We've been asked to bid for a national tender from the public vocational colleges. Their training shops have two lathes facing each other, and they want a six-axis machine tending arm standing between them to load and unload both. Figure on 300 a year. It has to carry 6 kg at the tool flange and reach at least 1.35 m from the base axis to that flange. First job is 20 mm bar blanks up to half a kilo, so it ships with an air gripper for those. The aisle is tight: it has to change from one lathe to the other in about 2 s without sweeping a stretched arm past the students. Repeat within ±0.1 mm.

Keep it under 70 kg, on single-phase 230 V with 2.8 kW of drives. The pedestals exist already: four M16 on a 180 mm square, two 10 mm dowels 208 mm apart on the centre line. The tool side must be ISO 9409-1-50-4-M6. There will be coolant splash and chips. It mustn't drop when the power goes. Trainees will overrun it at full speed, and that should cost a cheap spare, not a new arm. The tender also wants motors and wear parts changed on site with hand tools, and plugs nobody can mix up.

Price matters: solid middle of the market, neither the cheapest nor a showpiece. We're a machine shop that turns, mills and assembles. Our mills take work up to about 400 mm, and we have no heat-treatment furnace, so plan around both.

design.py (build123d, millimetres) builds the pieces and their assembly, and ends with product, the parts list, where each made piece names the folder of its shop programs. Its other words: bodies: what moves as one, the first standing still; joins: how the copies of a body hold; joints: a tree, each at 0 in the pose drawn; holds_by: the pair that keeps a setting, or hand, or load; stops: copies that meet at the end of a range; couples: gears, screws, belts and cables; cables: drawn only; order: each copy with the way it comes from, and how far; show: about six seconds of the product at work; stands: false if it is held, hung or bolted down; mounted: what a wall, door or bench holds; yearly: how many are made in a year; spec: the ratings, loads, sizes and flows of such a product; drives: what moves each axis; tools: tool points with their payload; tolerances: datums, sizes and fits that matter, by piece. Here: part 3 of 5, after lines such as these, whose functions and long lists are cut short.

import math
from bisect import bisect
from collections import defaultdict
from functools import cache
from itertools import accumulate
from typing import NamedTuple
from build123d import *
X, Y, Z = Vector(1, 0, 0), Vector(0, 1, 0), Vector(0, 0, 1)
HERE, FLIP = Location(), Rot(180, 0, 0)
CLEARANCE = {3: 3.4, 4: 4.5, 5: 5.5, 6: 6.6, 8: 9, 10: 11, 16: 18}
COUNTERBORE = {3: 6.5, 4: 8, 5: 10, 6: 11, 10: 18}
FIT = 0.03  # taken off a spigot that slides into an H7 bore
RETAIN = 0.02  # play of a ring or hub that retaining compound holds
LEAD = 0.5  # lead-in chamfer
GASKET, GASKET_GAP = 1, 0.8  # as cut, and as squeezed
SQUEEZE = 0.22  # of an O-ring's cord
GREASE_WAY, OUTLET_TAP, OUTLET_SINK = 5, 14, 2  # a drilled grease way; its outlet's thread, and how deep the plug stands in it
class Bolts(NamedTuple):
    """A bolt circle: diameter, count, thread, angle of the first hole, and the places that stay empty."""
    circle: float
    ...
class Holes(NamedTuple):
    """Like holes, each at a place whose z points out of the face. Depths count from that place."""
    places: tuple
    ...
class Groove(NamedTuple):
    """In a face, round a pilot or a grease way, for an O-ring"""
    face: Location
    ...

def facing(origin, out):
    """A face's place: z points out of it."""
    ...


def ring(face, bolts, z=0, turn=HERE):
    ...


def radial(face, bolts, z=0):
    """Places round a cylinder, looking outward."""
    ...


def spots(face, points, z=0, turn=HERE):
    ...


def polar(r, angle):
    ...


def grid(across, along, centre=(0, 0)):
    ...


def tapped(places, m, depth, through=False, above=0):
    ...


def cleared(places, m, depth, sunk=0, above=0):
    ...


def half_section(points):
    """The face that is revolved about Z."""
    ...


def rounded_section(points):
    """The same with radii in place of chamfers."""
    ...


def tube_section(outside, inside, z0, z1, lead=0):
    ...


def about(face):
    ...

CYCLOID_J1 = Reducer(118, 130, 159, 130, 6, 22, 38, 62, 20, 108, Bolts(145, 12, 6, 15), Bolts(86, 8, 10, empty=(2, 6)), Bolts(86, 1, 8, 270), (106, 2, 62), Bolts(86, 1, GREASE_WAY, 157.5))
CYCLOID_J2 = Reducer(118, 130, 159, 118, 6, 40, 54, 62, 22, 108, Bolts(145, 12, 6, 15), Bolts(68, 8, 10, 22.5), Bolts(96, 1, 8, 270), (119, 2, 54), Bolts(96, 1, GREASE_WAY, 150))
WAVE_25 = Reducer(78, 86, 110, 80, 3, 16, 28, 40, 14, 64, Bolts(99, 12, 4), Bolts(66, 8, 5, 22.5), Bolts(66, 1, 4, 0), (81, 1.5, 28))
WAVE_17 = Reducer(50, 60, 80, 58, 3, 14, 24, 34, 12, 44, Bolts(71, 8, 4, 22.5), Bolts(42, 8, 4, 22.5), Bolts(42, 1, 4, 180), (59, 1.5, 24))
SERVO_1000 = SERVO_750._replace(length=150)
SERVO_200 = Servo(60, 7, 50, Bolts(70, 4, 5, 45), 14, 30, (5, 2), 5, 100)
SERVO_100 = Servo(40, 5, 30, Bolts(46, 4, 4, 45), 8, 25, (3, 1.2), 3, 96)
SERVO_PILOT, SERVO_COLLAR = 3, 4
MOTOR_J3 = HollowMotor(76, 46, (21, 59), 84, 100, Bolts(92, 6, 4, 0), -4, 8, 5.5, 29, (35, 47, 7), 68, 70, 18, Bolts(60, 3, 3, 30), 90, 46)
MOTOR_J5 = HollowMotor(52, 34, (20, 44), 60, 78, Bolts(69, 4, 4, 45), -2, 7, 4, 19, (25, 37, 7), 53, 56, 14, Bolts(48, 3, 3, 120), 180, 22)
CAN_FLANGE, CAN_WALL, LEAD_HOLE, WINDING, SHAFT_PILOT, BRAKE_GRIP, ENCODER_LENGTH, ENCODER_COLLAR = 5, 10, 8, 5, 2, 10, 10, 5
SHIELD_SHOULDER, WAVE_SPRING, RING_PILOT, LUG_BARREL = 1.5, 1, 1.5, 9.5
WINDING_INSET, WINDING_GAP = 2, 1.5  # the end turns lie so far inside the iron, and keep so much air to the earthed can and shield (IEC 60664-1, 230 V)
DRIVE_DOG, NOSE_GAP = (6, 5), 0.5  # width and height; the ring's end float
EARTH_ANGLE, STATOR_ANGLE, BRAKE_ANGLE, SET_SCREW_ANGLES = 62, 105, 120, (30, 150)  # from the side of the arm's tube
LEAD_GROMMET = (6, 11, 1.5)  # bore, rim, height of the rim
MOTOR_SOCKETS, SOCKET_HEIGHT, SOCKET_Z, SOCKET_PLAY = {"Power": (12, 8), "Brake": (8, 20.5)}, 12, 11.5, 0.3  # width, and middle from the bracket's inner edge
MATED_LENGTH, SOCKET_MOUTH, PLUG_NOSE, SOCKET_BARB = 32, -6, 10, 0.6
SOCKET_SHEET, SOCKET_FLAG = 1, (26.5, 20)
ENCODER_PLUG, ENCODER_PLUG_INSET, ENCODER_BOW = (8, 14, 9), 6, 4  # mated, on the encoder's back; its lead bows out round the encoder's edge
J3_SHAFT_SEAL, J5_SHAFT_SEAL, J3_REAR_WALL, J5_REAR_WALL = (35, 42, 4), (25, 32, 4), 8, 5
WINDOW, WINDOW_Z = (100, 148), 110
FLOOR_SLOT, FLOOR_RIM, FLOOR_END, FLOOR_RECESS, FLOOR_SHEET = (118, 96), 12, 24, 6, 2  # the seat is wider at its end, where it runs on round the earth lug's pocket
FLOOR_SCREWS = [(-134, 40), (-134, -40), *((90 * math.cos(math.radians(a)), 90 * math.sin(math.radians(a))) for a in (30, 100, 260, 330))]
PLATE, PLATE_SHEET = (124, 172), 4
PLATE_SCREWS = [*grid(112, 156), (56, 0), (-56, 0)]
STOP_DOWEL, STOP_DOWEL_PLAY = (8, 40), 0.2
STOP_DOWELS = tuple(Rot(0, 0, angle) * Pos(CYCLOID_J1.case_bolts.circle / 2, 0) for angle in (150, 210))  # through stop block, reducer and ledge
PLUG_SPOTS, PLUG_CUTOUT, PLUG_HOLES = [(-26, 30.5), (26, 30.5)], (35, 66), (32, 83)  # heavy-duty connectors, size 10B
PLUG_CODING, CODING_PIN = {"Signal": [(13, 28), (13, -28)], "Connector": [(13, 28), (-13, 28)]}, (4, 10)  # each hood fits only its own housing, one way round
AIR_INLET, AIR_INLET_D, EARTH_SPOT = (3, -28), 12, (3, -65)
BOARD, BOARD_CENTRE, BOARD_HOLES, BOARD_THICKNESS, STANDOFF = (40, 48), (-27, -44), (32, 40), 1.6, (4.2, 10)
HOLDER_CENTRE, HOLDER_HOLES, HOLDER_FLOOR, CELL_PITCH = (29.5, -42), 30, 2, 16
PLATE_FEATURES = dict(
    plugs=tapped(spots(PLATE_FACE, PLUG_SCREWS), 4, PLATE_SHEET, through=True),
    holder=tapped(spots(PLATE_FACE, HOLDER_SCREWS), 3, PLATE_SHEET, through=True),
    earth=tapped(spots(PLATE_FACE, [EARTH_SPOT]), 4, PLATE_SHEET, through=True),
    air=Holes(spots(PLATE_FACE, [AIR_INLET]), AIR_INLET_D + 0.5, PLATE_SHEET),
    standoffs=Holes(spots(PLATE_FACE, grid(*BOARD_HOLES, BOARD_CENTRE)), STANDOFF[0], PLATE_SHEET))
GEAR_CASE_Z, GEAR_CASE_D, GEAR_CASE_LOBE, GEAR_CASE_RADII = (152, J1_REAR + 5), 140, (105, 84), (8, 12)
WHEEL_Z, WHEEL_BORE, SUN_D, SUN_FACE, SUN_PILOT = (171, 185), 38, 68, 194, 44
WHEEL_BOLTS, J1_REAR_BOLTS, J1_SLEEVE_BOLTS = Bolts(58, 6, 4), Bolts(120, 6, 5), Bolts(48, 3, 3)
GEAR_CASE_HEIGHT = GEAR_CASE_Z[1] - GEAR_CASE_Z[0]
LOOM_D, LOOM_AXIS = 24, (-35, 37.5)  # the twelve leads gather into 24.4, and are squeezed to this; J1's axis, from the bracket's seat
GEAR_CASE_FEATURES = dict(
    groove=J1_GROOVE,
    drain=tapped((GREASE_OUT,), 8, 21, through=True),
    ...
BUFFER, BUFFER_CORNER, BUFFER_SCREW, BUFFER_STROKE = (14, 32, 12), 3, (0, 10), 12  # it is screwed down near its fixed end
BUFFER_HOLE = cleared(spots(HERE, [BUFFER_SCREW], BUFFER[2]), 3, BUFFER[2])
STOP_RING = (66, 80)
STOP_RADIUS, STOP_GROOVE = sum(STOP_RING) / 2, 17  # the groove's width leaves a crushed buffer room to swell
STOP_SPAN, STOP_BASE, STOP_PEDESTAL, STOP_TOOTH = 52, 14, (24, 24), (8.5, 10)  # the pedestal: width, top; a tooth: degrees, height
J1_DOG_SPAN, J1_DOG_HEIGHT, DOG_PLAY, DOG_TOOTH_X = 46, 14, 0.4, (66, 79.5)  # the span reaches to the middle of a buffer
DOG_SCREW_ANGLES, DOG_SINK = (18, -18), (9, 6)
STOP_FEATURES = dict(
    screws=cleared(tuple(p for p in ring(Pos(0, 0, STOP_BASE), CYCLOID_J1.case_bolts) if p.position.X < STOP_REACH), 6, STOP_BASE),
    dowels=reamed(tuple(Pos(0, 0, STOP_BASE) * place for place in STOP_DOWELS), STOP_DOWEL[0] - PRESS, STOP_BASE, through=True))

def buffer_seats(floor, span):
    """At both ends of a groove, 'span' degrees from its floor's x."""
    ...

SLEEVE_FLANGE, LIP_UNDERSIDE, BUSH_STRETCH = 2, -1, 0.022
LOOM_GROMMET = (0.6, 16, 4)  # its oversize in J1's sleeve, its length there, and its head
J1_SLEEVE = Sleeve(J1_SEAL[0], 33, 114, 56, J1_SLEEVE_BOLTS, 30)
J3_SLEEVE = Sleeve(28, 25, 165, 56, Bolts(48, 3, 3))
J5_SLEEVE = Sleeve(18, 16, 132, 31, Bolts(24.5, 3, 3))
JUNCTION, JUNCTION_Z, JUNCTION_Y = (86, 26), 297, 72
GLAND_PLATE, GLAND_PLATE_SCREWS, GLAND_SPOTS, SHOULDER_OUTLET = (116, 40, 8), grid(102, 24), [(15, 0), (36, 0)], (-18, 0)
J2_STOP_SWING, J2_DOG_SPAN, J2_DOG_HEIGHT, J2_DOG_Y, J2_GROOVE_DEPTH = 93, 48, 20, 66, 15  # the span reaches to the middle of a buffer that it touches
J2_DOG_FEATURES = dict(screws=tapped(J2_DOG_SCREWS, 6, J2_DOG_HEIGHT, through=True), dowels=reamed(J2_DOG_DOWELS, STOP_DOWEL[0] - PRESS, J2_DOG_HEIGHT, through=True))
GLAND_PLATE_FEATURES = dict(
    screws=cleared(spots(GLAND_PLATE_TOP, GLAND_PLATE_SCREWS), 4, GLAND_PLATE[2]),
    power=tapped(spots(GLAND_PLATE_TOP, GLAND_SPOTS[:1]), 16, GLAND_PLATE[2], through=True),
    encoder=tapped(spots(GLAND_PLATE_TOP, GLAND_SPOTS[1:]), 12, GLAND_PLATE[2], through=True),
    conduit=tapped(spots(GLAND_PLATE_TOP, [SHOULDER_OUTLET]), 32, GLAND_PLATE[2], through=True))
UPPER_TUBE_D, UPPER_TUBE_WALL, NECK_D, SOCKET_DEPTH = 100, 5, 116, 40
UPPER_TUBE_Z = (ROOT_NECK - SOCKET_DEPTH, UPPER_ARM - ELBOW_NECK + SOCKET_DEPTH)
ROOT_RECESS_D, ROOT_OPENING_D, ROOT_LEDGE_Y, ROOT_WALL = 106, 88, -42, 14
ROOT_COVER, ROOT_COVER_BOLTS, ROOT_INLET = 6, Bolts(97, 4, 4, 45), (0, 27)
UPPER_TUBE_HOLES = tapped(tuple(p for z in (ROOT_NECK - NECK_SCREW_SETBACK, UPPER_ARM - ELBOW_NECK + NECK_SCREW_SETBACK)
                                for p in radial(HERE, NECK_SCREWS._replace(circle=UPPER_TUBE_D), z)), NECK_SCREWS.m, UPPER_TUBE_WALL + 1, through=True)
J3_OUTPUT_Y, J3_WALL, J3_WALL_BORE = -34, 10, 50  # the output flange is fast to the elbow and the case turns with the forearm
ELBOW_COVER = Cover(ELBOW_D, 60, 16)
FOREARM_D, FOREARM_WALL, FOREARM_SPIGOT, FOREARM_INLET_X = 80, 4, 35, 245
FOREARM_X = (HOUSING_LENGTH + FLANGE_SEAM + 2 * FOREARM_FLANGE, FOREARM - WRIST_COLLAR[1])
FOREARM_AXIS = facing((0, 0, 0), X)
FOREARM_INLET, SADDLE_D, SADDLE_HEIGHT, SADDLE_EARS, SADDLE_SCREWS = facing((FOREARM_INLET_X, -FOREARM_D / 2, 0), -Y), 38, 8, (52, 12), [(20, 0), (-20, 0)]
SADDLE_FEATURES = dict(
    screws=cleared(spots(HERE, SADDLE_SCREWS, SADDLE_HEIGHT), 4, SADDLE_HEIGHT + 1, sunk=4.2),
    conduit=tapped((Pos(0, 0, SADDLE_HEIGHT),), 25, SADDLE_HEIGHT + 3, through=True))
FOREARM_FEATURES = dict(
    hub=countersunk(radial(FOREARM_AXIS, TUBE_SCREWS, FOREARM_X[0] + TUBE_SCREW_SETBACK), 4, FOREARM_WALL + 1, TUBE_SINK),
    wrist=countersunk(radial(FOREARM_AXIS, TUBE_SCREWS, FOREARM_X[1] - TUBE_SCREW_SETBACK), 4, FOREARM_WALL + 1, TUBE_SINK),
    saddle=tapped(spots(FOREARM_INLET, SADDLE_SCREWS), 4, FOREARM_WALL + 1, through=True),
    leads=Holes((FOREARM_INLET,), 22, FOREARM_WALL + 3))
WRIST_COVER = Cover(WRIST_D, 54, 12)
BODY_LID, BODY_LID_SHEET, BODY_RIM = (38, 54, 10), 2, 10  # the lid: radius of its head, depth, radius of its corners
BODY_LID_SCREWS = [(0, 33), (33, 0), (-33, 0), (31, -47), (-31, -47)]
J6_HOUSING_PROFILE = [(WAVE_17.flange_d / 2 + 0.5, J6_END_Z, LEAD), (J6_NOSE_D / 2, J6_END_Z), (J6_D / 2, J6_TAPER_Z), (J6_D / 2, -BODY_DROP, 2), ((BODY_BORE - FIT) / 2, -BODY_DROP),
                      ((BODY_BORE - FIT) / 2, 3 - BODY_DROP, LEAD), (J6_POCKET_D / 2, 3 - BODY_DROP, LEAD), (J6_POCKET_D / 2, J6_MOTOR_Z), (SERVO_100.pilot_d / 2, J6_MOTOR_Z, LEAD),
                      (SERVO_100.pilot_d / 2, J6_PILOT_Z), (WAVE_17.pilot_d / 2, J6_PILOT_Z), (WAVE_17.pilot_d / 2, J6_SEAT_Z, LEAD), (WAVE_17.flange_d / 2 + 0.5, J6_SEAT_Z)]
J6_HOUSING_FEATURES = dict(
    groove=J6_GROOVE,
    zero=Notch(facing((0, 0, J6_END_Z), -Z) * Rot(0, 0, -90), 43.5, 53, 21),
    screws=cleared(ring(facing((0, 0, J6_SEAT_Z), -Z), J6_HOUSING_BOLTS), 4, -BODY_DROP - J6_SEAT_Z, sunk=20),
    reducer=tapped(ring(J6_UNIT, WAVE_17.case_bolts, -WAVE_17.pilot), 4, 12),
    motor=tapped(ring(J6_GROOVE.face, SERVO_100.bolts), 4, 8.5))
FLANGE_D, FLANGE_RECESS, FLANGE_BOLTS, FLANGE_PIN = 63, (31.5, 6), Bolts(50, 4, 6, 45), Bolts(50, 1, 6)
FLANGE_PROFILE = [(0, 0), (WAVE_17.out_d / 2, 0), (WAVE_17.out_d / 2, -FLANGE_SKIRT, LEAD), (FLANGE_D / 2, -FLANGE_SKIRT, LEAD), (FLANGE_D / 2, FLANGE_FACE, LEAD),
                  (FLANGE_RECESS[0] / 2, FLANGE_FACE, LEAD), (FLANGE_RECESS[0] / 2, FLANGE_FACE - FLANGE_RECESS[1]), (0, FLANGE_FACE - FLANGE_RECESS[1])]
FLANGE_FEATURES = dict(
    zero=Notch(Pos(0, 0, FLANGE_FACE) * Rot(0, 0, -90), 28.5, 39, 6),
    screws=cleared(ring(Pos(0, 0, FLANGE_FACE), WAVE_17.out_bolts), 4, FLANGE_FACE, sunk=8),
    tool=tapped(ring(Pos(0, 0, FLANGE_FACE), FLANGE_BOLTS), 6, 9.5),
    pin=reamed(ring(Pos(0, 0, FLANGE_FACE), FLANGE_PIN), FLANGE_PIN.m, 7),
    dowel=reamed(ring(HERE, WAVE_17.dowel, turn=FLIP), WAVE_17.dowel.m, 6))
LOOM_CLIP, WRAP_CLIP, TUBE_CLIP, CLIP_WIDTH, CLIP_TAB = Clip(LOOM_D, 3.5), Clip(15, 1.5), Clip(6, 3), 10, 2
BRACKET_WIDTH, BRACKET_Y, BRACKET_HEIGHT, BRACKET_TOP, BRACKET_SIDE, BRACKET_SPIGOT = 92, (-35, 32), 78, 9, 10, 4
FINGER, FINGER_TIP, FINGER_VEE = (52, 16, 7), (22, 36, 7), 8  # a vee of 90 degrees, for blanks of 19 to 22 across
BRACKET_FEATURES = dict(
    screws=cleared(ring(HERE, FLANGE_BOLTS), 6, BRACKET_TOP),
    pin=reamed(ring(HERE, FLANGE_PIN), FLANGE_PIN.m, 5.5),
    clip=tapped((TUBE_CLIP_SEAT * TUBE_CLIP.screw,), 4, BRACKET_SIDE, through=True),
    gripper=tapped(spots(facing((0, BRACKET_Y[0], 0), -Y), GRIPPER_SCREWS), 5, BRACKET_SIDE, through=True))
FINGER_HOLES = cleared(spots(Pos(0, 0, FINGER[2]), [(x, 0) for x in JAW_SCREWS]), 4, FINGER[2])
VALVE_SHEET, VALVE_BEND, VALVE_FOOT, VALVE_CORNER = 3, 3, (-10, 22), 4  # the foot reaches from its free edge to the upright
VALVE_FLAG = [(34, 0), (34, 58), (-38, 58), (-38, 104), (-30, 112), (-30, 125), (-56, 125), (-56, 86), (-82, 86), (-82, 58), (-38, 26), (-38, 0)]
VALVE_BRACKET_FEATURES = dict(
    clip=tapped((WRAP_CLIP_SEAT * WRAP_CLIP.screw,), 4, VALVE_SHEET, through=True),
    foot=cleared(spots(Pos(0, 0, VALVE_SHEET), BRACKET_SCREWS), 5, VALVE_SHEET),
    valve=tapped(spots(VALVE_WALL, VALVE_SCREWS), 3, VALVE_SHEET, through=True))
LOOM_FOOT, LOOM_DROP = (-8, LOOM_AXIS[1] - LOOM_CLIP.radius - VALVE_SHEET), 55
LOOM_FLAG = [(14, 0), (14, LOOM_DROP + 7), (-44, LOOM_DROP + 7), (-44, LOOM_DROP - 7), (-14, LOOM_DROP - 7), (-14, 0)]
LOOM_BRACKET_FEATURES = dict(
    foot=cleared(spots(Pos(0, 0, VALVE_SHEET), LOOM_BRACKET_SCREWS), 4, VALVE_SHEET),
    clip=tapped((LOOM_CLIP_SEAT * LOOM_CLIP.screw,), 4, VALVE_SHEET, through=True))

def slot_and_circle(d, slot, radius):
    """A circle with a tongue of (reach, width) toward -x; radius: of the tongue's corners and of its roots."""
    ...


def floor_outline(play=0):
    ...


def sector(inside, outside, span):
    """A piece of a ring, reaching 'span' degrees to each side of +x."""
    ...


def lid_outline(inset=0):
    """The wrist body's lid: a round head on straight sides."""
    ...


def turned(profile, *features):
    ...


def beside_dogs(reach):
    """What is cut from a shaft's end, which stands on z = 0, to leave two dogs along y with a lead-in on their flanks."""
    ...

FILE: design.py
def make_j6_housing():
    return turned(J6_HOUSING_PROFILE, *J6_HOUSING_FEATURES.values())


def make_tool_flange():
    return turned(FLANGE_PROFILE, *FLANGE_FEATURES.values())


# ================================================================== tubes and spun covers
def make_upper_tube():
    return turned(tube_section(UPPER_TUBE_D, UPPER_TUBE_D - 2 * UPPER_TUBE_WALL, *UPPER_TUBE_Z), UPPER_TUBE_HOLES)


def make_forearm_tube():
    with BuildPart() as tube:
        revolve(FOREARM_AXIS * half_section(tube_section(FOREARM_D, FOREARM_D - 2 * FOREARM_WALL, *FOREARM_X)), Axis.X)
        for feature in FOREARM_FEATURES.values():
            add(feature.cutters(), mode=Mode.SUBTRACT)
    return tube.part


def spun(cover):
    with BuildPart() as cup:
        revolve(rounded_section(cover.profile), Axis.Z)
        add(cover.holes.cutters(), mode=Mode.SUBTRACT)
    return cup.part


def make_elbow_cover():
    return spun(ELBOW_COVER)


def make_wrist_cover():
    return spun(WRIST_COVER)


# ================================================================== milled pieces
def gear_case_outline():
    return slot_and_circle(GEAR_CASE_D, GEAR_CASE_LOBE, GEAR_CASE_RADII)


def make_j1_gear_case():
    with BuildPart() as case:
        extrude(Pos(0, 0, GEAR_CASE_Z[0]) * gear_case_outline(), amount=GEAR_CASE_HEIGHT, dir=Z)
        for feature in GEAR_CASE_FEATURES.values():
            add(feature.cutters(), mode=Mode.SUBTRACT)
    return case.part


def stop_outline():
    with BuildSketch() as outline:
        add(sector(*STOP_RING, STOP_SPAN), rotation=180)
        fillet(outline.vertices(), 2)
    return outline.sketch.face()


def tooth_outline(near, far):
    """Between two values of x; its flanks point at J1's axis."""
    slope = math.tan(math.radians(STOP_TOOTH[0] / 2))
    with BuildSketch() as outline:
        Polygon((near, -slope * near), (far, -slope * far), (far, slope * far), (near, slope * near), align=None)
    return outline.sketch.face()


def make_stop_block():
    width, top = STOP_PEDESTAL
    with BuildPart() as block:
        Cylinder(STOP_RING[1] + 1, STOP_BASE, align=UP)
        Box(2 * STOP_RING[1] + 4, width, top, align=UP)
        extrude(tooth_outline(1 - STOP_RING[0], -1 - STOP_RING[1]), amount=top + STOP_TOOTH[1], dir=Z)
        extrude(stop_outline(), amount=top + STOP_TOOTH[1], dir=Z, mode=Mode.INTERSECT)
        for feature in STOP_FEATURES.values():
            add(feature.cutters(), mode=Mode.SUBTRACT)
    return block.part


def dog_outline(width, span, play=0):
    """An arc whose ends lie flat on the buffers."""
    with BuildSketch() as outline:
        add(sector(STOP_RADIUS - (width - play) / 2, STOP_RADIUS + (width - play) / 2, span))
        with Locations(*buffer_seats(HERE, span)):
            Rectangle(2 * BUFFER[0], BUFFER[1] + play, mode=Mode.SUBTRACT)
        fillet(outline.vertices(), 1)
    return outline.sketch.face()


def j1_dog_outline():
    return dog_outline(STOP_GROOVE, J1_DOG_SPAN, DOG_PLAY)


def dog_slots(width):
    swing = math.degrees(BUFFER_STROKE / STOP_RADIUS)
    with BuildSketch() as slots:
        for angle in DOG_SCREW_ANGLES:
            with BuildLine(mode=Mode.PRIVATE):
                arc = CenterArc((0, 0), STOP_RADIUS, angle - swing, 2 * swing)
            SlotArc(arc, width)
    return slots.sketch.faces()


def make_j1_stop_dog():
    thick = J1_DOG_HEIGHT
    with BuildPart() as dog:
        extrude(j1_dog_outline(), amount=thick, dir=Z)
        extrude(tooth_outline(*DOG_TOOTH_X), amount=thick + STOP_TOOTH[1], dir=Z)
        for width, depth in (DOG_SINK, (CLEARANCE[5], thick)):
            extrude([Pos(0, 0, thick) * slot for slot in dog_slots(width)], amount=depth, dir=-Z, mode=Mode.SUBTRACT)
    return dog.part


def j2_dog_outline():
    return dog_outline(STOP_RING[1] - STOP_RING[0], J2_DOG_SPAN)


def make_j2_stop_dog():
    return plate(j2_dog_outline(), J2_DOG_HEIGHT, *J2_DOG_FEATURES.values())


def saddle_outline():
    with BuildSketch() as outline:
        Circle(SADDLE_D / 2)
        SlotOverall(*SADDLE_EARS)
        offset(amount=3.5)
        offset(amount=-3.5)
    return outline.sketch.face()


def make_forearm_saddle():
    with BuildPart() as saddle:
        extrude(saddle_outline(), amount=SADDLE_HEIGHT, both=True)
        with Locations((0, 0, -FOREARM_D / 2)):
            Cylinder(FOREARM_D / 2, 2 * SADDLE_EARS[0], rotation=(0, 90, 0), mode=Mode.SUBTRACT)
        for feature in SADDLE_FEATURES.values():
            add(feature.cutters(), mode=Mode.SUBTRACT)
    return saddle.part


def rounded_rectangle(width, height, radius):
    with BuildSketch() as outline:
        RectangleRounded(width, height, radius)
    return outline.sketch.face()


def make_gripper_bracket():
    with BuildPart() as bracket:
        with BuildSketch(Plane.YZ):
            near, far = BRACKET_Y
            Polygon((far, 0), (near, 0), (near, -BRACKET_HEIGHT), (near + BRACKET_SIDE, -BRACKET_HEIGHT), (near + BRACKET_SIDE, -BRACKET_TOP), (far, -BRACKET_TOP), align=None)
        extrude(amount=BRACKET_WIDTH / 2, both=True)
        revolve(half_section([(0, 0), ((FLANGE_RECESS[0] - FIT) / 2, 0), ((FLANGE_RECESS[0] - FIT) / 2, BRACKET_SPIGOT, LEAD), (0, BRACKET_SPIGOT)]), Axis.Z)
        for feature in BRACKET_FEATURES.values():
            add(feature.cutters(), mode=Mode.SUBTRACT)
    return bracket.part


def finger_outline():
    """A shank that flares to the wide tip."""
    (length, shank, _), (tip, wide, _) = FINGER, FINGER_TIP
    side = [(0, shank / 2), (length - tip - (wide - shank) / 2, shank / 2), (length - tip, wide / 2), (length, wide / 2)]
    with BuildSketch() as outline:
        Polygon(*[(x, -y) for x, y in side], *side[::-1], align=None)
        fillet(outline.vertices().group_by(Axis.X)[1], 7)
        fillet(outline.vertices().group_by(Axis.X)[-1], 2)
    return outline.sketch.face()


def make_finger():
    (length, _, thick), (tip, wide, drop) = FINGER, FINGER_TIP
    with BuildPart() as finger:
        extrude(Pos(0, 0, -drop) * finger_outline(), amount=drop + thick, dir=Z)
        Box(2 * (length - tip), 2 * wide, drop, align=DOWN, mode=Mode.SUBTRACT)
        with BuildSketch(Plane.XZ):
            with Locations((length - tip / 2, -drop)):
                RegularPolygon(FINGER_VEE, 4)
        extrude(amount=wide, both=True, mode=Mode.SUBTRACT)
        add(FINGER_HOLES.cutters(), mode=Mode.SUBTRACT)
    return finger.part


# ================================================================== sheet pieces
def pierced(outline, screws=(), m=4, windows=()):
    """A flat blank with clearance holes and windows."""
    with BuildSketch() as blank:
        add(outline)
        for window in windows:
            add(window, mode=Mode.SUBTRACT)
        with Locations(*screws):
            Circle(CLEARANCE[m] / 2, mode=Mode.SUBTRACT)
    return blank.sketch.face()


def plate(blank, thickness, *features):
    with BuildPart() as piece:
        extrude(blank, amount=thickness, dir=Z)
        for feature in features:
            add(feature.cutters(), mode=Mode.SUBTRACT)
    return piece.part


def floor_plate_blank():
    return pierced(floor_outline(0.5), FLOOR_SCREWS)


def connector_plate_blank():
    return pierced(rounded_rectangle(*PLATE, 6), PLATE_SCREWS, windows=[Pos(*spot) * rounded_rectangle(*PLUG_CUTOUT, 2) for spot in PLUG_SPOTS])


def connector_gasket_blank():
    return pierced(rounded_rectangle(*PLATE, 6), PLATE_SCREWS, windows=[rounded_rectangle(WINDOW[0] + 2, WINDOW[1] + 2, 6)])


def gland_plate_outline():
    return rounded_rectangle(*GLAND_PLATE[:2], 6)


def gland_gasket_blank():
    return pierced(gland_plate_outline(), GLAND_PLATE_SCREWS, windows=[rounded_rectangle(JUNCTION[0] + 2, JUNCTION[1] + 2, 8)])


def root_gasket_blank():
    outside, inside = (Face(Wire.make_circle(d / 2)) for d in (ROOT_RECESS_D - 0.6, ROOT_OPENING_D))
    return pierced(outside, [place.position for place in ring(HERE, ROOT_COVER_BOLTS)], windows=[inside])


def wrist_lid_blank():
    return pierced(lid_outline(), BODY_LID_SCREWS, 3)


def wrist_gasket_blank():
    return pierced(lid_outline(), BODY_LID_SCREWS, 3, [lid_outline(BODY_RIM - 1)])


def buffer_blank():
    return rounded_rectangle(*BUFFER[:2], BUFFER_CORNER)


def make_stop_buffer():
    return plate(buffer_blank(), BUFFER[2], BUFFER_HOLE)


def make_floor_plate():
    return plate(floor_plate_blank(), FLOOR_SHEET)


def make_floor_gasket():
    """A whole sheet, which covers the earth lug's pocket too."""
    return plate(floor_plate_blank(), GASKET)


def make_connector_plate():
    return plate(connector_plate_blank(), PLATE_SHEET, *PLATE_FEATURES.values())


def make_connector_gasket():
    return plate(connector_gasket_blank(), GASKET)


def make_gland_plate():
    return plate(gland_plate_outline(), GLAND_PLATE[2], *GLAND_PLATE_FEATURES.values())


def make_gland_gasket():
    return plate(gland_gasket_blank(), GASKET)


def make_root_gasket():
    return plate(root_gasket_blank(), GASKET)


def make_wrist_lid():
    return plate(wrist_lid_blank(), BODY_LID_SHEET)


def make_wrist_gasket():
    return plate(wrist_gasket_blank(), GASKET)


def make_battery_board():
    with BuildPart() as board:
        extrude(rounded_rectangle(*BOARD, 2), amount=BOARD_THICKNESS, dir=Z)
        with Locations(*grid(*BOARD_HOLES)):
            Hole(3.2 / 2, BOARD_THICKNESS)
    return board.part


def bracket_flag(corners, bottom):
    """A bent bracket's upright, from the height 'bottom' up."""
    with BuildSketch() as flag:
        Polygon(*[(x, max(z, bottom)) for x, z in corners], align=None)
        fillet([v for v in flag.vertices() if v.Y > bottom + 1], VALVE_CORNER)
    return flag.sketch.face()


def bracket_foot(corners, start, end):
    with BuildSketch() as foot:
        Polygon(*[(corners[k][0], y) for k, y in ((-1, start), (0, start), (0, end), (-1, end))], align=None)
        fillet(foot.vertices().group_by(Axis.Y)[0], VALVE_CORNER)
    return foot.sketch.face()


def bent_bracket(foot, flag, features):
    outer, start = VALVE_BEND + VALVE_SHEET, foot[1] - VALVE_BEND
    with BuildPart() as bracket:
        extrude(bracket_foot(flag, foot[0], start), amount=VALVE_SHEET, dir=Z)
        revolve(bracket.faces().sort_by(Axis.Y)[-1], Axis((0, start, outer), X), 90)
        extrude(facing((0, foot[1], 0), -Y) * bracket_flag(flag, outer), amount=VALVE_SHEET, dir=Y)
        for feature in features.values():
            add(feature.cutters(), mode=Mode.SUBTRACT)
    return bracket.part


def make_valve_bracket():
    return bent_bracket(VALVE_FOOT, VALVE_FLAG, VALVE_BRACKET_FEATURES)


def make_loom_bracket():
    return bent_bracket(LOOM_FOOT, LOOM_FLAG, LOOM_BRACKET_FEATURES)


def bracket_edge(motor):
    """A socket bracket keeps so far from the motor's axis."""
    return motor.encoder_hub / 2 + 1.5


def socket_x(motor, kind):
    return -bracket_edge(motor) - MOTOR_SOCKETS[kind][1]


def socket_foot(motor, end):
    """Half an octagon round the encoder's hub, under two of the encoder's screws. It reaches to y = end."""
    inside, outside, far = bracket_edge(motor), motor.encoder_bolts.circle / 2 + 4.5, -bracket_edge(motor) - SOCKET_FLAG[0]
    inner, outer = ([polar(r / math.cos(math.pi / 8), 202.5 + 45 * k) for k in range(4)] + [(r, 5)] for r in (inside, outside))
    with BuildSketch() as foot:
        Polygon((-inside, end), (far, end), (far, outer[0][1]), *outer, *inner[::-1], align=None)
        fillet([v for v in foot.vertices() if abs(v.Y - end) > 1e-6], 3)
    return pierced(foot.sketch.face(), [polar(motor.encoder_bolts.circle / 2, angle) for angle in (0, 240)], motor.encoder_bolts.m)


def socket_flag(motor):
    """The upright, with a window for each socket."""
    (width, height), bottom = SOCKET_FLAG, 2 * SOCKET_SHEET
    with BuildSketch() as flag:
        with Locations((-bracket_edge(motor), bottom)):
            Rectangle(width, height - bottom, align=(Align.MAX, Align.MIN))
        fillet(flag.vertices().group_by(Axis.Y)[-1], 2)
        for kind, (wide, _) in MOTOR_SOCKETS.items():
            with Locations((socket_x(motor, kind), SOCKET_Z)):
                RectangleRounded(wide + SOCKET_PLAY, SOCKET_HEIGHT + SOCKET_PLAY, 0.3, mode=Mode.SUBTRACT)
    return flag.sketch.face()


def socket_bracket(motor):
    with BuildPart() as bracket:
        extrude(socket_foot(motor, -SOCKET_SHEET), amount=SOCKET_SHEET, dir=Z)
        revolve(bracket.faces().filter_by(Plane.XZ).sort_by(Axis.Y)[-2], Axis((0, -SOCKET_SHEET, 2 * SOCKET_SHEET), X), 90)
        extrude(facing((0, 0, 0), -Y) * socket_flag(motor), amount=SOCKET_SHEET, dir=Y)
    return bracket.part


def make_j3_socket_bracket():
    return socket_bracket(MOTOR_J3)


def make_j5_socket_bracket():
    return socket_bracket(MOTOR_J5)


# ================================================================== bought units, to their catalogue sizes
UP, DOWN = (Align.CENTER, Align.CENTER, Align.MIN), (Align.CENTER, Align.CENTER, Align.MAX)
RUNNING = 0.2  # between the fixed and the turning part of a unit
SERVO_SECTIONS = (0.55, 0.78)  # of the length: stator, then brake, then encoder


def unit_taps(places, m, depth):
    return tapped(places, m, depth, through=True)


def servo_plug(servo, section):
    """The middle of the plug's outer face on the stator (0) or the encoder (1), and its size."""
    size = ((20, 12, 20), (15, 12, 15))[section]  # they differ, so that nobody can mix them up
    return Vector(0, servo.square / 2 + size[1], -servo.length * (0.42, 0.89)[section]), size


def servo_section(servo, top, bottom, plug=None):
    """A length of the motor's body, with its corners cut away for the screws."""
    with BuildPart() as body:
        with BuildSketch(Plane.XY.offset(-top)):
            Rectangle(servo.square, servo.square)
            with PolarLocations(servo.bolts.circle / 2 - COUNTERBORE[servo.bolts.m] / 2, 4, 45):
                Rectangle(servo.square, servo.square, align=(Align.MIN, Align.CENTER), mode=Mode.SUBTRACT)
        extrude(amount=top - bottom)
        chamfer(body.edges().group_by(Axis.Z)[0], 0.8)
        if plug is not None:
            middle, size = servo_plug(servo, plug)
            with Locations(middle):
                Box(*size, align=(Align.CENTER, Align.MAX, Align.CENTER))
    return body.part


def rotor_profile(servo, play=0):
    """Shaft, magnets, brake disc and encoder disc; with play, the room that they turn in."""
    shaft, collar, drum, length = servo.shaft_d / 2 + play, servo.shaft_d / 2 + 2.5 + play, servo.square / 4 + play, servo.length
    points = [(0, servo.shaft_length), (shaft, servo.shaft_length, 0.5), (shaft, SERVO_COLLAR), (collar, SERVO_COLLAR)]
    stem = collar
    for start, end, r in ((0.16, 0.5, drum), (0.64, 0.68, 1.2 * drum), (0.82, 0.84, drum)):
        points += [(stem, play - start * length), (r, play - start * length), (r, -play - end * length), (shaft, -play - end * length)]
        stem = shaft
    return [*points[:-1], (0, points[-1][1])]


def servo_stator(servo, plugs=True):
    with BuildPart() as stator:
        add(servo_section(servo, servo.flange, SERVO_SECTIONS[0] * servo.length, 0 if plugs else None))
        extrude(rounded_rectangle(servo.square, servo.square, servo.square / 10), amount=servo.flange, dir=-Z)
        Cylinder((servo.pilot_d - FIT) / 2, SERVO_PILOT, align=UP)
        add(cleared(ring(HERE, servo.bolts), servo.bolts.m, servo.flange).cutters(), mode=Mode.SUBTRACT)
        revolve(half_section(rotor_profile(servo, RUNNING / 2)), Axis.Z, mode=Mode.SUBTRACT)
    return stator.part


def servo_brake(servo):
    with BuildPart() as brake:
        add(servo_section(servo, *(share * servo.length for share in SERVO_SECTIONS)))
        revolve(half_section(rotor_profile(servo, RUNNING / 2)), Axis.Z, mode=Mode.SUBTRACT)
    return brake.part


def servo_encoder(servo, plugs=True):
    with BuildPart() as encoder:
        add(servo_section(servo, SERVO_SECTIONS[1] * servo.length, servo.length, 1 if plugs else None))
        revolve(half_section(rotor_profile(servo, RUNNING / 2)), Axis.Z, mode=Mode.SUBTRACT)
    return encoder.part


# J4's motor has one hybrid M23 receptacle on its end cap, for power, brake and encoder; the angled plug takes the conduit.
J4_END_CAP, J4_PLUG_TURN, RECEPTACLE = Pos(0, 0, -SERVO_200.length) * FLIP, -37, (23, 9)
J4_RECEPTACLE = Holes((J4_END_CAP * Pos(0, 0, RECEPTACLE[1]),), *RECEPTACLE, "stud")
# J6's motor has a low socket each for power, brake and encoder. They face the wrist's lid, through which the plugs go on
J6_PLUGS, J6_PLUG, J6_SOCKET = {"power": (59.5, 12), "brake": (70, 8), "encoder": (85, 14)}, (20, 12), (12, 5)  # from the flange, and width; length and height of each


def make_j4_encoder():
    with BuildPart() as encoder:
        add(servo_encoder(SERVO_200, plugs=False))
        with Locations(J4_END_CAP):
            Cylinder(RECEPTACLE[0] / 2, RECEPTACLE[1], align=UP)
    return encoder.part


def j6_plug_seat(kind):
    return facing((0, SERVO_100.square / 2, -J6_PLUGS[kind][0]), Y)


def j6_socket(kind, play=0):
    """One corner is cut off, as a key."""
    with BuildPart() as socket:
        Box(J6_SOCKET[0] + play, J6_PLUGS[kind][1] - 3 + play, J6_SOCKET[1] + play, align=UP)
        chamfer(socket.edges().filter_by(Axis.Z).group_by(Axis.Y)[-1].sort_by(Axis.X)[-1], 2)
    return socket.part


def with_sockets(part, *kinds):
    with BuildPart() as unit:
        add([part, *(j6_plug_seat(kind) * j6_socket(kind) for kind in kinds)])
    return unit.part


def j6_plug(kind):
    with BuildPart() as plug:
        Box(J6_PLUG[0], J6_PLUGS[kind][1], J6_PLUG[1], align=UP)
        chamfer(plug.edges().group_by(Axis.Z)[-1], 1)
        add(j6_socket(kind, RUNNING), mode=Mode.SUBTRACT)
    return plug.part


def servo_end(servo):
    return unit_taps((Pos(0, 0, servo.shaft_length),), servo.end_m, 3 * servo.end_m)


def servo_rotor(servo):
    with BuildPart() as rotor:
        revolve(half_section(rotor_profile(servo)), Axis.Z)
        with Locations((0, 0, servo.shaft_length - 2)):  # parallel key
            Box(servo.shaft_d / 2 + servo.key[1], servo.key[0] - FIT, servo.shaft_length - 12, align=(Align.MIN, Align.CENTER, Align.MAX))
        add(servo_end(servo).cutters(), mode=Mode.SUBTRACT)
    return rotor.part


def race(unit, play=0):
    """The output bearing's ridge, on the outside of the output flange."""
    r, middle = (unit.out_d - FIT) / 2 + play, -(unit.nose + unit.disc) / 2
    return [(r, middle + 2), (r + 2, middle), (r, middle - 2)]


def o_ring_place(unit):
    _, cord, face = unit.o_ring
    return Pos(0, 0, (0.5 - SQUEEZE) * cord - face)


def reducer_case(unit, rear=None, *features):
    """Circular spline or pin ring, with the outer ring of the output bearing. rear: (bore, thickness) of an end wall."""
    out, nose, pilot, gear = (unit.out_d - FIT) / 2 + RUNNING, (unit.nose_d - FIT) / 2, (unit.pilot_d - FIT) / 2, unit.gear_d / 2 + RUNNING
    end = [(rear[0] / 2, -unit.length), (rear[0] / 2, rear[1] - unit.length), (gear, rear[1] - unit.length)] if rear else [(gear, -unit.length)]
    bore, cord, face = unit.o_ring
    with BuildPart() as case:
        revolve(half_section([(out, -unit.nose), (nose, -unit.nose, LEAD), (nose, -unit.flange), (unit.flange_d / 2, -unit.flange, LEAD), (unit.flange_d / 2, -unit.pilot, LEAD),
                              (pilot, -unit.pilot), (pilot, -unit.length, LEAD), *end, (gear, -unit.disc - RUNNING), (out, -unit.disc - RUNNING), *race(unit, RUNNING)[::-1]]), Axis.Z)
        revolve(half_section(tube_section(bore + 2.4 * cord, bore - 0.4 * cord, -face, (1 - SQUEEZE) * cord - face)), Axis.Z, mode=Mode.SUBTRACT)
        for feature in (cleared(ring(HERE, unit.case_bolts, -unit.flange), unit.case_bolts.m, unit.pilot - unit.flange), *features):
            add(feature.cutters(), mode=Mode.SUBTRACT)
    return case.part

def reducer_output(unit, inside, *features):
    """Output flange with its flexspline or carrier. inside: the outline from the rim of that back to the face."""
    out = (unit.out_d - FIT) / 2
    return turned([(out, 0, LEAD), *race(unit), (out, -unit.disc), (unit.gear_d / 2, -unit.disc), (unit.gear_d / 2, inside[0][1]), *inside],
                  Holes(ring(HERE, unit.dowel), unit.dowel.m, 1.5 * unit.dowel.m), *features)


def flexspline(unit, bore, rim, *features):
    wall = unit.gear_d / 2 - 1
    return reducer_output(unit, [(wall, rim - unit.length), (wall, -unit.disc), (bore / 2, -unit.disc), (bore / 2, 0)], *features)


def output_taps(unit):
    return unit_taps(ring(HERE, unit.out_bolts), unit.out_bolts.m, unit.disc - 2)


def generator_d(unit):
    return unit.gear_d - 2 - 2 * RUNNING


def keyed_hub(servo, outside):
    """A reducer's input that is keyed on a motor's shaft and drawn against its end by a screw."""
    with BuildPart() as hub:
        add(turned([(servo.shaft_d / 2, outside[0][1], LEAD), *outside, (CLEARANCE[servo.end_m] / 2, outside[-1][1]), (CLEARANCE[servo.end_m] / 2, servo.shaft_length),
                    (servo.shaft_d / 2, servo.shaft_length)]))
        Box(servo.shaft_d / 2 + servo.key[1] + 0.3, servo.key[0], servo.shaft_length - 1, align=(Align.MIN, Align.CENTER, Align.MIN), mode=Mode.SUBTRACT)
    return hub.part


def keyed_generator(servo, unit, start, end):
    """start: where the elliptical plug and its thin bearing begin, from the motor's face."""
    hub, plug = servo.shaft_d / 2 + 5, generator_d(unit) / 2
    return keyed_hub(servo, [(hub, start - 8), (hub, start), (plug, start, LEAD), (plug, start + 10, LEAD), (hub, start + 10), (hub, end)])


def hollow_generator(motor, unit, plug_z, end):
    """In the motor's frame. Its hollow shaft runs right through the grease, on the unit's own bearings and in a lip seal at each end."""
    bore, shaft, plug = motor.bore / 2, motor.bearing[0] / 2, generator_d(unit) / 2
    with BuildPart() as generator:
        revolve(half_section([(bore, motor.hub + DRIVE_DOG[1]), (shaft, motor.hub + DRIVE_DOG[1], LEAD), (shaft, plug_z[0]), (plug, plug_z[0], LEAD), (plug, plug_z[1], LEAD),
                              (shaft, plug_z[1]), (shaft, end), (bore, end)]), Axis.Z)
        add(Pos(0, 0, motor.hub) * Rot(0, 0, 90) * beside_dogs(plug), mode=Mode.SUBTRACT)
    return generator.part


def seal_seat(place, size):
    """Inside a unit, for the seal that stands on 'place'."""
    return Holes((place * FLIP,), size[1], size[2])


# The lips of these seals face the grease.
J3_SEAL_PLACES = (FLIP, Pos(0, 0, J3_REAR_WALL - WAVE_25.length - J3_SHAFT_SEAL[2]))  # in the output flange, and in the case
J5_SEAL_PLACES = (Pos(0, 0, J5_SHAFT_SEAL[2] - WAVE_17.disc) * FLIP, Pos(0, 0, -WAVE_17.length))
J1_PIN_HOLES = Holes(tuple(Pos(0, 0, -CYCLOID_J1.flange) * place for place in STOP_DOWELS), STOP_DOWEL[0] + STOP_DOWEL_PLAY, CYCLOID_J1.pilot - CYCLOID_J1.flange)
J1_REAR_TAPS = unit_taps(ring(HERE, J1_REAR_BOLTS, -CYCLOID_J1.length, FLIP), 5, 12)
J1_THROUGH_BOLTS = cleared(ring(HERE, CYCLOID_J1.out_bolts, -56, FLIP), 10, 56, sunk=12)
J1_SLEEVE_TAPS, J5_SLEEVE_TAPS = (unit_taps(ring(HERE, sleeve.bolts), 3, 6) for sleeve in (J1_SLEEVE, J5_SLEEVE))
J3_SLEEVE_SEAT = Pos(0, 0, -WAVE_25.length) * FLIP
J3_SLEEVE_TAPS = unit_taps(ring(J3_SLEEVE_SEAT, J3_SLEEVE.bolts), 3, 5)
SUN_TAPS = unit_taps(ring(Pos(0, 0, SUN_FACE), WHEEL_BOLTS, turn=FLIP), 4, 9)
J2_INPUT_END, J4_GENERATOR_END, J6_GENERATOR_END = 64, 34, 28
J1_SLEEVE_SEAL = Groove(HERE, J1_SLEEVE.outside)


def grease_passage(unit):
    return Holes(ring(HERE, unit.grease), GREASE_WAY, unit.length)


def make_j1_reducer_carrier():
    return reducer_output(CYCLOID_J1, [(30.3, -56), (30.3, -16), (J1_SLEEVE.outside / 2 + FIT, -16), (J1_SLEEVE.outside / 2 + FIT, 0)],
                          J1_THROUGH_BOLTS, J1_SLEEVE_TAPS, J1_SLEEVE_SEAL, grease_passage(CYCLOID_J1))


def make_j1_reducer_input():
    recess = SUN_FACE + SHAFT_PILOT + 0.5
    return turned([(SUN_PILOT / 2, SUN_FACE), (SUN_D / 2, SUN_FACE), (SUN_D / 2, SUN_FACE + 11.8), (30, SUN_FACE + 11.8), (30, SUN_FACE + 51.8), (WHEEL_BORE / 2, SUN_FACE + 51.8),
                   (WHEEL_BORE / 2, recess), (SUN_PILOT / 2, recess)], SUN_TAPS)


def make_j2_reducer_carrier():
    return reducer_output(CYCLOID_J2, [(16.5, -58), (16.5, -6), (0, -6), (0, 0)], output_taps(CYCLOID_J2), grease_passage(CYCLOID_J2))


def make_j2_input_gear():
    return keyed_hub(SERVO_1000, [(16, 5), (16, 40), (11, 44), (11, J2_INPUT_END)])


def make_j3_circular_spline():
    return reducer_case(WAVE_25, (J3_SLEEVE.outside + 2 * FIT, J3_REAR_WALL), J3_SLEEVE_TAPS, seal_seat(J3_SEAL_PLACES[1], J3_SHAFT_SEAL))


def make_j3_flexspline():
    return flexspline(WAVE_25, J3_SHAFT_SEAL[0] + 2 * RUNNING, J3_REAR_WALL + 1, output_taps(WAVE_25), seal_seat(J3_SEAL_PLACES[0], J3_SHAFT_SEAL))


def make_j3_wave_generator():
    wall = J3_REAR_WALL + RUNNING - J3_WALL - WAVE_25.length
    return hollow_generator(MOTOR_J3, WAVE_25, (wall + 12, wall), wall - J3_SHAFT_SEAL[2])


def make_j5_circular_spline():
    return reducer_case(WAVE_17, (J5_SHAFT_SEAL[0] + 2 * RUNNING, J5_REAR_WALL), seal_seat(J5_SEAL_PLACES[1], J5_SHAFT_SEAL))


def make_j5_flexspline():
    return flexspline(WAVE_17, J5_SLEEVE.outside + 2 * FIT, J5_REAR_WALL + 1, output_taps(WAVE_17), J5_SLEEVE_TAPS, seal_seat(J5_SEAL_PLACES[0], J5_SHAFT_SEAL))


def make_j5_wave_generator():
    wall, floor = MOTOR_J5.hub - J5_REAR_WALL - RUNNING, MOTOR_J5.hub - WAVE_17.length + WAVE_17.disc
    return hollow_generator(MOTOR_J5, WAVE_17, (wall, wall - 10), floor - J5_SHAFT_SEAL[2] + RUNNING)


def frameless_stator(motor):
    outside, inside, (start, end) = motor.stator_d / 2 - RETAIN, motor.rotor_d / 2 + 0.4, motor.iron
    turns = outside - WINDING_INSET
    return turned([(inside, start), (inside + 1, start), (inside + 1, start - WINDING, 1), (turns, start - WINDING, 1), (turns, start), (outside, start), (outside, end),
                   (turns, end), (turns, end + WINDING, 1), (inside + 1, end + WINDING, 1), (inside + 1, end), (inside, end)])


def make_lead_grommet():
    (bore, rim, height), shank = LEAD_GROMMET, LEAD_HOLE / 2 + 0.2
    return turned([(bore / 2, -4), (shank, -4, LEAD), (shank, 0), (rim / 2, 0), (rim / 2, height, LEAD), (bore / 2, height, LEAD)])


def keyed_nose(width, play=0):
    """A plug's nose, along y. One corner is cut off, so that it goes in one way round."""
    with BuildPart() as nose:
        with Locations((0, SOCKET_MOUTH, 0)):
            Box(width - 2 - play, PLUG_NOSE - play, SOCKET_HEIGHT - 2 - play, align=(Align.CENTER, Align.MIN, Align.CENTER))
        chamfer(nose.edges().filter_by(Axis.Y).group_by(Axis.Z)[-1].sort_by(Axis.X)[-1], 2)
    return nose.part


def motor_socket(kind):
    """Its flange and two barbs hold it in the bracket's window."""
    width, half = MOTOR_SOCKETS[kind][0], SOCKET_HEIGHT / 2
    side = [(SOCKET_MOUTH, half), (-3, half), (-0.1, half + SOCKET_BARB), (-0.1, half), (SOCKET_SHEET, half), (SOCKET_SHEET, half + 1), (SOCKET_SHEET + 1.5, half + 1),
            (SOCKET_SHEET + 1.5, half), (MATED_LENGTH / 2, half)]
    with BuildPart() as socket:
        with BuildSketch(Plane.YZ):
            Polygon(*[(y, -z) for y, z in side], *side[::-1], align=None)
        extrude(amount=width / 2, both=True)
        add(keyed_nose(width), mode=Mode.SUBTRACT)
    return socket.part


def motor_plug(kind):
    width = MOTOR_SOCKETS[kind][0]
    with BuildPart() as plug:
        with Locations((0, SOCKET_MOUTH, 0)):
            Box(width, MATED_LENGTH / 2 + SOCKET_MOUTH, SOCKET_HEIGHT, align=(Align.CENTER, Align.MAX, Align.CENTER))
        add(keyed_nose(width, RUNNING))
        with Locations((0, SOCKET_MOUTH - 3, SOCKET_HEIGHT / 2)):  # latch
            Box(4, 11, 2, align=UP)
    return plug.part


def frameless_rotor(motor):
    return turned(tube_section(motor.rotor_d, motor.bearing[0] + 2 + 2 * RETAIN, *motor.iron, LEAD))


def lane_radius(motor):
    """Of a lead that lies on the can."""
    return (motor.can_d + STRAPPED_D) / 2


def brake_outlet(motor):
    """The brake's flying lead leaves along z."""
    return motor.side * Rot(0, 0, BRAKE_ANGLE) * Pos(lane_radius(motor), 0, motor.rear + 2)


def encoder_plug(motor):
    """On the encoder's back; its -y points at the lane in which its lead comes up."""
    r = motor.brake_d / 2 - ENCODER_PLUG_INSET
    return motor.side * Rot(0, 0, motor.spread + math.degrees(math.acos(r / (lane_radius(motor) + ENCODER_BOW)))) * Pos(r, 0, motor.end)


def disc_profile(motor, bore, hub, start, end, middle, play=0):
    """A hub with a disc on it; with play, the room that it turns in."""
    hub, rim, half = hub / 2 + play, (motor.brake_bolts.circle - 9) / 2 + play, 1.5 + play
    return [(bore / 2, start), (hub, start), (hub, middle - half), (rim, middle - half), (rim, middle + half), (hub, middle + half), (hub, end), (bore / 2, end)]


def brake_profile(motor, play=0):
    """Its hub is shut in between the rear bearing's inner ring and the encoder's hub."""
    seat = motor.seats[0]
    return disc_profile(motor, 0 if play else seat + FIT, seat + 4, motor.wall + motor.bearing[2], motor.brake_end - 0.1 + play, motor.rear + motor.brake_length / 2, play)


def encoder_profile(motor, play=0):
    """Its hub stands on the shaft's shoulder, which sets the air gap."""
    seat = motor.seats[1]
    return disc_profile(motor, 0 if play else seat + FIT, motor.encoder_hub, motor.brake_end - 4 * play, motor.end + ENCODER_COLLAR, motor.end - ENCODER_LENGTH / 2, play)


def ring_unit(place, block, outside, room, *features):
    """The fixed part of a brake or an encoder, with a block for its lead at 'place'."""
    with BuildPart() as unit:
        revolve(half_section(outside), Axis.Z)
        with Locations(place):
            Box(*block, align=UP)
        revolve(half_section(room), Axis.Z, mode=Mode.SUBTRACT)
        for feature in features:
            add(feature.cutters(), mode=Mode.SUBTRACT)
    return unit.part


def brake_holes(motor):
    return cleared(ring(HERE, motor.brake_bolts, motor.brake_end), 3, motor.brake_length, sunk=motor.brake_length - BRAKE_GRIP)


def encoder_holes(motor):
    return cleared(ring(HERE, motor.encoder_bolts, motor.end), 3, ENCODER_LENGTH)


def brake_taps(motor):
    return unit_taps(ring(HERE, motor.encoder_bolts, motor.brake_end), 3, 8)


def collar_taps(motor):
    return unit_taps(tuple(radial(motor.side, Bolts(motor.encoder_hub, 1, 3, angle), motor.end + ENCODER_COLLAR / 2)[0] for angle in SET_SCREW_ANGLES), 3, 4.2)


def ring_brake(motor):
    """It is centred by its rim in the can's lip, and has a recess for the encoder's pilot."""
    r, pilot, floor = (motor.brake_d - FIT) / 2, motor.encoder_pilot / 2, motor.brake_end - RING_PILOT - 0.5
    outside = [(0, motor.rear), (r, motor.rear, 0.3), (r, motor.brake_end, LEAD), (pilot, motor.brake_end), (pilot, floor), (0, floor)]
    reach = (motor.can_d - motor.brake_d) / 2 + 8
    return ring_unit(brake_outlet(motor) * Pos(3 - reach / 2, 0), (reach, 6, 5), outside, brake_profile(motor, 0.5), brake_holes(motor), brake_taps(motor))


def brake_disc(motor):
    across, start = motor.flats
    with BuildPart() as disc:
        revolve(half_section(brake_profile(motor)), Axis.Z)
        with BuildSketch(Plane.XY.offset(start + 0.5)):
            Circle(motor.seats[0] / 2 + 1)
            Rectangle(across + FIT, motor.brake_d, mode=Mode.SUBTRACT)
        extrude(amount=motor.brake_length)
    return disc.part


def ring_encoder(motor):
    r, pilot, nose = motor.brake_d / 2, (motor.encoder_pilot - FIT) / 2, motor.brake_end - RING_PILOT
    outside = [(0, nose), (pilot, nose, 0.3), (pilot, motor.brake_end), (r, motor.brake_end, LEAD), (r, motor.end, LEAD), (0, motor.end)]
    return ring_unit(encoder_plug(motor), ENCODER_PLUG, outside, encoder_profile(motor, 0.5), encoder_holes(motor))


def encoder_disc(motor):
    return turned(encoder_profile(motor), collar_taps(motor))


def wave_spring(motor):
    return turned(tube_section(motor.bearing[1] - 0.4, motor.bearing[1] - 6, 0, WAVE_SPRING))


def sleeve_bush(sleeve):
    """Stretched over the free end of a cable sleeve, with a round lip."""
    bore, outside, end = sleeve.bore / 2, (1 - BUSH_STRETCH) * sleeve.outside / 2, -sleeve.length
    with BuildPart() as bush:
        revolve(rounded_section([(bore, end), (outside, end), (outside, end + 3), (outside + 4, end + 3), (outside + 4, end - 2.5, 1), (bore, end - 2.5, 2.4)]), Axis.Z)
    return bush.part


def make_loom_grommet():
    """It is slit, closed round the loom and pushed up J1's sleeve, which squeezes it, until its head springs out over the lip."""
    (oversize, length, head), bore, neck = LOOM_GROMMET, LOOM_D / 2, J1_SLEEVE.lip / 2
    outside, foot, top = (J1_SLEEVE.bore + oversize) / 2, LIP_UNDERSIDE - length, SLEEVE_FLANGE + head
    return turned([(bore, foot, 2), (outside, foot, LEAD), (outside, LIP_UNDERSIDE, 0.8), (neck, LIP_UNDERSIDE), (neck, SLEEVE_FLANGE), (neck + 1, SLEEVE_FLANGE), (neck - 1, top), (bore, top, 1.5)])


def strap_outline(r, reach, angles):
    """Round a can, and over leads that lie on it between two angles."""
    slant, first, last = math.degrees(math.acos(r / reach)), *angles
    a, b, c, d, e, f = (Vector(radius, 0).rotate(Axis.Z, angle) for radius, angle in (
        (reach, first), (reach, (first + last) / 2), (reach, last), (r, last + slant), (r, (first + last) / 2 + 180), (r, first - slant)))
    return Face(Wire([Edge.make_three_point_arc(a, b, c), Edge.make_line(c, d), Edge.make_three_point_arc(d, e, f), Edge.make_line(f, a)]))


STRAP, STRAPPED_D = (7.6, 1.2), 6.5


def loom_strap(motor):
    r, (width, thick), at, angles = motor.can_d / 2, STRAP, motor.side * Pos(0, 0, motor.wall + 2), (-motor.spread - 3, motor.spread + 3)
    with BuildPart() as strap:
        extrude(at * strap_outline(r + thick, r + STRAPPED_D + thick, angles), amount=width, dir=Z)
        extrude(at * strap_outline(r, r + STRAPPED_D, angles), amount=width, dir=Z, mode=Mode.SUBTRACT)
    return strap.part


def p_clip(clip):
    with BuildPart() as piece:
        with BuildSketch(Plane.XZ):
            Rectangle(clip.screw.position.X + 5, CLIP_TAB, align=(Align.MIN, Align.MIN))
            with Locations((0, clip.radius)):
                Circle(clip.radius)
                Circle(clip.bore / 2, mode=Mode.SUBTRACT)
        extrude(amount=CLIP_WIDTH / 2, both=True)
        with Locations(clip.screw):
            Hole(CLEARANCE[4] / 2)
    return piece.part


def bearing_ring(size, outer):
    bore, outside, width = size
    land, race = bore / 2 + 0.16 * (outside - bore), (width / 2 - 1.5, width / 2 + 1.5)
    if outer:
        r, low, high = land + 0.25, race[0] - 0.05, race[1] + 0.05
        return turned([(r, 0, 0.3), (outside / 2, 0, 0.3), (outside / 2, width, 0.3), (r, width, 0.3), (r, high), (r + 1.5, high), (r + 1.5, low), (r, low)])
    balls = [(land, race[0]), (land + 1.5, race[0]), (land + 1.5, race[1]), (land, race[1])]
    return turned([(bore / 2, 0), (land, 0), *balls, (land, width), (bore / 2, width)])


def lip_seal(size):
    r, outside, width = size[0] / 2, size[1] / 2, size[2]
    wall = min(1.5, (outside - r) / 3.5)
    return turned([(r + 0.5, 0), (outside, 0, LEAD), (outside, width, LEAD), (outside - wall, width), (outside - wall, 2), (r + wall + 1, 2), (r + wall + 1, width - 1), (r, width - 1), (r, width - 3)])


def o_ring(bore, cord):
    with BuildPart() as seal:
        Torus((bore + cord) / 2, cord / 2)
    return seal.part


class Elbow(NamedTuple):
    """A conduit fitting: its thread points down from z = 0, and it bends toward +x."""
    m: int
    bore: float
    flats: float
    collar: float
    bend: float
    socket: float

    @property
    def corner(self):
        return Vector(0, 0, self.collar + self.bend)

    @property
    def mouth(self):
        return self.corner + X * (self.bend + self.socket)


ELBOW_M32, ELBOW_M25, GLAND_THREAD = Elbow(32, 26, 36, 6, 27, 16), Elbow(25, 20, 30, 5, 23, 14), 8
SWIVEL_M32, SWIVEL_RACE, J4_PLUG = ELBOW_M32._replace(collar=11), (2, 6), Elbow(25, 20, 28, 11, 20, 14)
J4_PLUG_NUT = unit_taps((FLIP,), *RECEPTACLE)


def elbow_bend(size):
    """From the collar to the conduit's socket."""
    with BuildPart() as bend:
        with BuildSketch(Plane.XY.offset(size.collar)):
            Circle(size.m / 2 + 1)
            Circle(size.bore / 2, mode=Mode.SUBTRACT)
        revolve(axis=Axis((size.bend, 0, size.collar), Y), revolution_arc=90)
        mouth = facing(size.mouth, X)
        revolve(mouth * half_section([(size.bore / 2, -size.socket), (size.m / 2 + 3.5, -size.socket, 1), (size.m / 2 + 3.5, 0, 1), (size.m / 2 + 0.3, 0),
                                      (size.m / 2 + 0.3, 4 - size.socket), (size.bore / 2, 4 - size.socket)]), about(mouth))
    return bend.part


def swivel_journal(play=0):
    """The elbow's end, which turns in the nipple; with play, its room."""
    bore, (low, high) = SWIVEL_M32.bore / 2, SWIVEL_RACE
    return half_section([(bore - play, low - play), (bore + 3.5 + play, low - play), (bore + 3.5 + play, high + play), (bore + 2 + play, high + play),
                         (bore + 2 + play, SWIVEL_M32.collar), (bore - play, SWIVEL_M32.collar)])


def make_swivel_nipple():
    size = SWIVEL_M32
    with BuildPart() as nipple:
        with BuildSketch():
            RegularPolygon(size.flats / 2, 6, major_radius=False)
            Circle(size.bore / 2, mode=Mode.SUBTRACT)
        extrude(amount=size.collar - RUNNING)
        revolve(rounded_section([(size.bore / 2, -GLAND_THREAD, 2), (size.m / 2, -GLAND_THREAD), (size.m / 2, 0), (size.bore / 2, 0)]), Axis.Z)
        revolve(swivel_journal(RUNNING / 2), Axis.Z, mode=Mode.SUBTRACT)
    return nipple.part


def make_swivel_elbow():
    with BuildPart() as elbow:
        add(elbow_bend(SWIVEL_M32))
        revolve(swivel_journal(), Axis.Z)
    return elbow.part


def make_j4_plug():
    (thread, depth), nut = RECEPTACLE, J4_PLUG.flats / 2
    with BuildPart() as plug:
        add(elbow_bend(J4_PLUG))
        revolve(half_section([(thread / 2, 0), (nut, 0, LEAD), (nut, J4_PLUG.collar), (0, J4_PLUG.collar), (0, depth + LEAD), (thread / 2, depth + LEAD)]), Axis.Z)
    return plug.part


def conduit_elbow(size, nose=0):
    """nose: a plain sleeve beyond the thread, which lines the hole behind it."""
    with BuildPart() as fitting:
        with BuildSketch():
            RegularPolygon(size.flats / 2, 6, major_radius=False)
            Circle(size.bore / 2, mode=Mode.SUBTRACT)
        extrude(amount=size.collar)
        revolve(half_section(tube_section(size.m, size.bore, -GLAND_THREAD, 0)), Axis.Z)
        if nose:
            revolve(half_section(tube_section(size.bore + 1.6, size.bore, -GLAND_THREAD - nose, -GLAND_THREAD)), Axis.Z)
        add(elbow_bend(size))
    return fitting.part


GLANDS = {12: (15, 22, 6.5), 16: (19, 25, 10)}  # across flats, height, bore


def cable_gland(m):
    """A gland, or a round panel socket with its plug on."""
    flats, height, bore = GLANDS[m]
    with BuildPart() as gland:
        revolve(half_section([(0, -GLAND_THREAD), (m / 2, -GLAND_THREAD), (m / 2, 5.5), (flats / 2, 5.5), (flats / 2, height - 5), (m / 2, height), (0, height)]), Axis.Z)
        for z, length in ((0, 3.5), (5.5, height - 11)):
            with BuildSketch(Plane.XY.offset(z)):
                RegularPolygon(flats / 2 + 0.01, 6, major_radius=False)
            extrude(amount=length)
        Hole(bore / 2)
    return gland.part


def make_air_inlet():
    with BuildPart() as fitting:
        revolve(half_section([(0, -GLAND_THREAD), (AIR_INLET_D / 2, -GLAND_THREAD), (AIR_INLET_D / 2, 18, 1), (0, 18)]), Axis.Z)
        with BuildSketch():
            RegularPolygon(7, 6, major_radius=False)
        extrude(amount=6)
        Hole(3.2)
    return fitting.part


def make_air_inlet_nut():
    with BuildPart() as nut:
        with BuildSketch():
            RegularPolygon(7.5, 6, major_radius=False)
            Circle(AIR_INLET_D / 2, mode=Mode.SUBTRACT)
        extrude(amount=4)
    return nut.part


AIR_INLET_TAP = unit_taps((Pos(0, 0, 4),), AIR_INLET_D, 4)
PLUG_BODY, PLUG_FLANGE, PLUG_HEIGHT, PLUG_INSERT, HOOD_HEIGHT = (43, 73), (93, 4), 28, 22, 58
HOOD_OUTLET = Pos(0, -22, PLUG_HEIGHT + HOOD_HEIGHT - 14) * Rot(45, 0, 0)


def connector_housing(coding):
    with BuildPart() as housing:
        extrude(pierced(rounded_rectangle(PLUG_BODY[0], PLUG_FLANGE[0], 4), grid(*PLUG_HOLES)), amount=PLUG_FLANGE[1], dir=Z)
        extrude(rounded_rectangle(*PLUG_BODY, 5), amount=PLUG_HEIGHT, dir=Z)
        extrude(rounded_rectangle(PLUG_CUTOUT[0] - 1, PLUG_CUTOUT[1] - 1, 2), amount=PLUG_INSERT, dir=-Z)
        with Locations(*spots(HERE, coding, PLUG_HEIGHT)):
            Cylinder(CODING_PIN[0] / 2, CODING_PIN[1], align=UP)
        for side in (1, -1):  # locking levers
            with BuildSketch(Plane.YZ):
                Polygon(*[(side * y, z) for y, z in ((36, 12), (41, 12), (46, 30), (48, 44), (45, 44), (41, 34), (36.7, 34), (36.7, 27), (36, 27))][::side], align=None)
            extrude(amount=11, both=True)
    return housing.part


def connector_hood(coding):
    half, top = PLUG_BODY[1] / 2, PLUG_HEIGHT + HOOD_HEIGHT
    with BuildPart() as hood:
        with BuildSketch(Plane.YZ):
            Polygon((-half, PLUG_HEIGHT), (half, PLUG_HEIGHT), (half, top - 22), (half - 14, top), (-8, top), (-half, top - half + 8), align=None)
        extrude(amount=PLUG_BODY[0] / 2, both=True)
        fillet(hood.edges().filter_by(lambda e: e.center().Z > PLUG_HEIGHT + 1), 5)
        with BuildSketch(Plane(HOOD_OUTLET).offset(-2)):
            RegularPolygon(14, 6, major_radius=False)
        extrude(amount=16)
        revolve(HOOD_OUTLET * half_section([(0, 14), (13, 14), (13, 26, 4), (0, 26)]), about(HOOD_OUTLET))
        with Locations(*spots(HERE, coding, PLUG_HEIGHT)):
            Cylinder(CODING_PIN[0] / 2 + RUNNING, CODING_PIN[1] + 1, align=UP, mode=Mode.SUBTRACT)
    return hood.part


CELL, HOLDER = (14.3, 50.3), (33, 57, 12)
CELL_PLACES = [Pos(side * CELL_PITCH / 2, side * CELL[1] / 2, HOLDER_FLOOR + CELL[0] / 2) * Rot(side * 90, 0, 0) for side in (1, -1)]
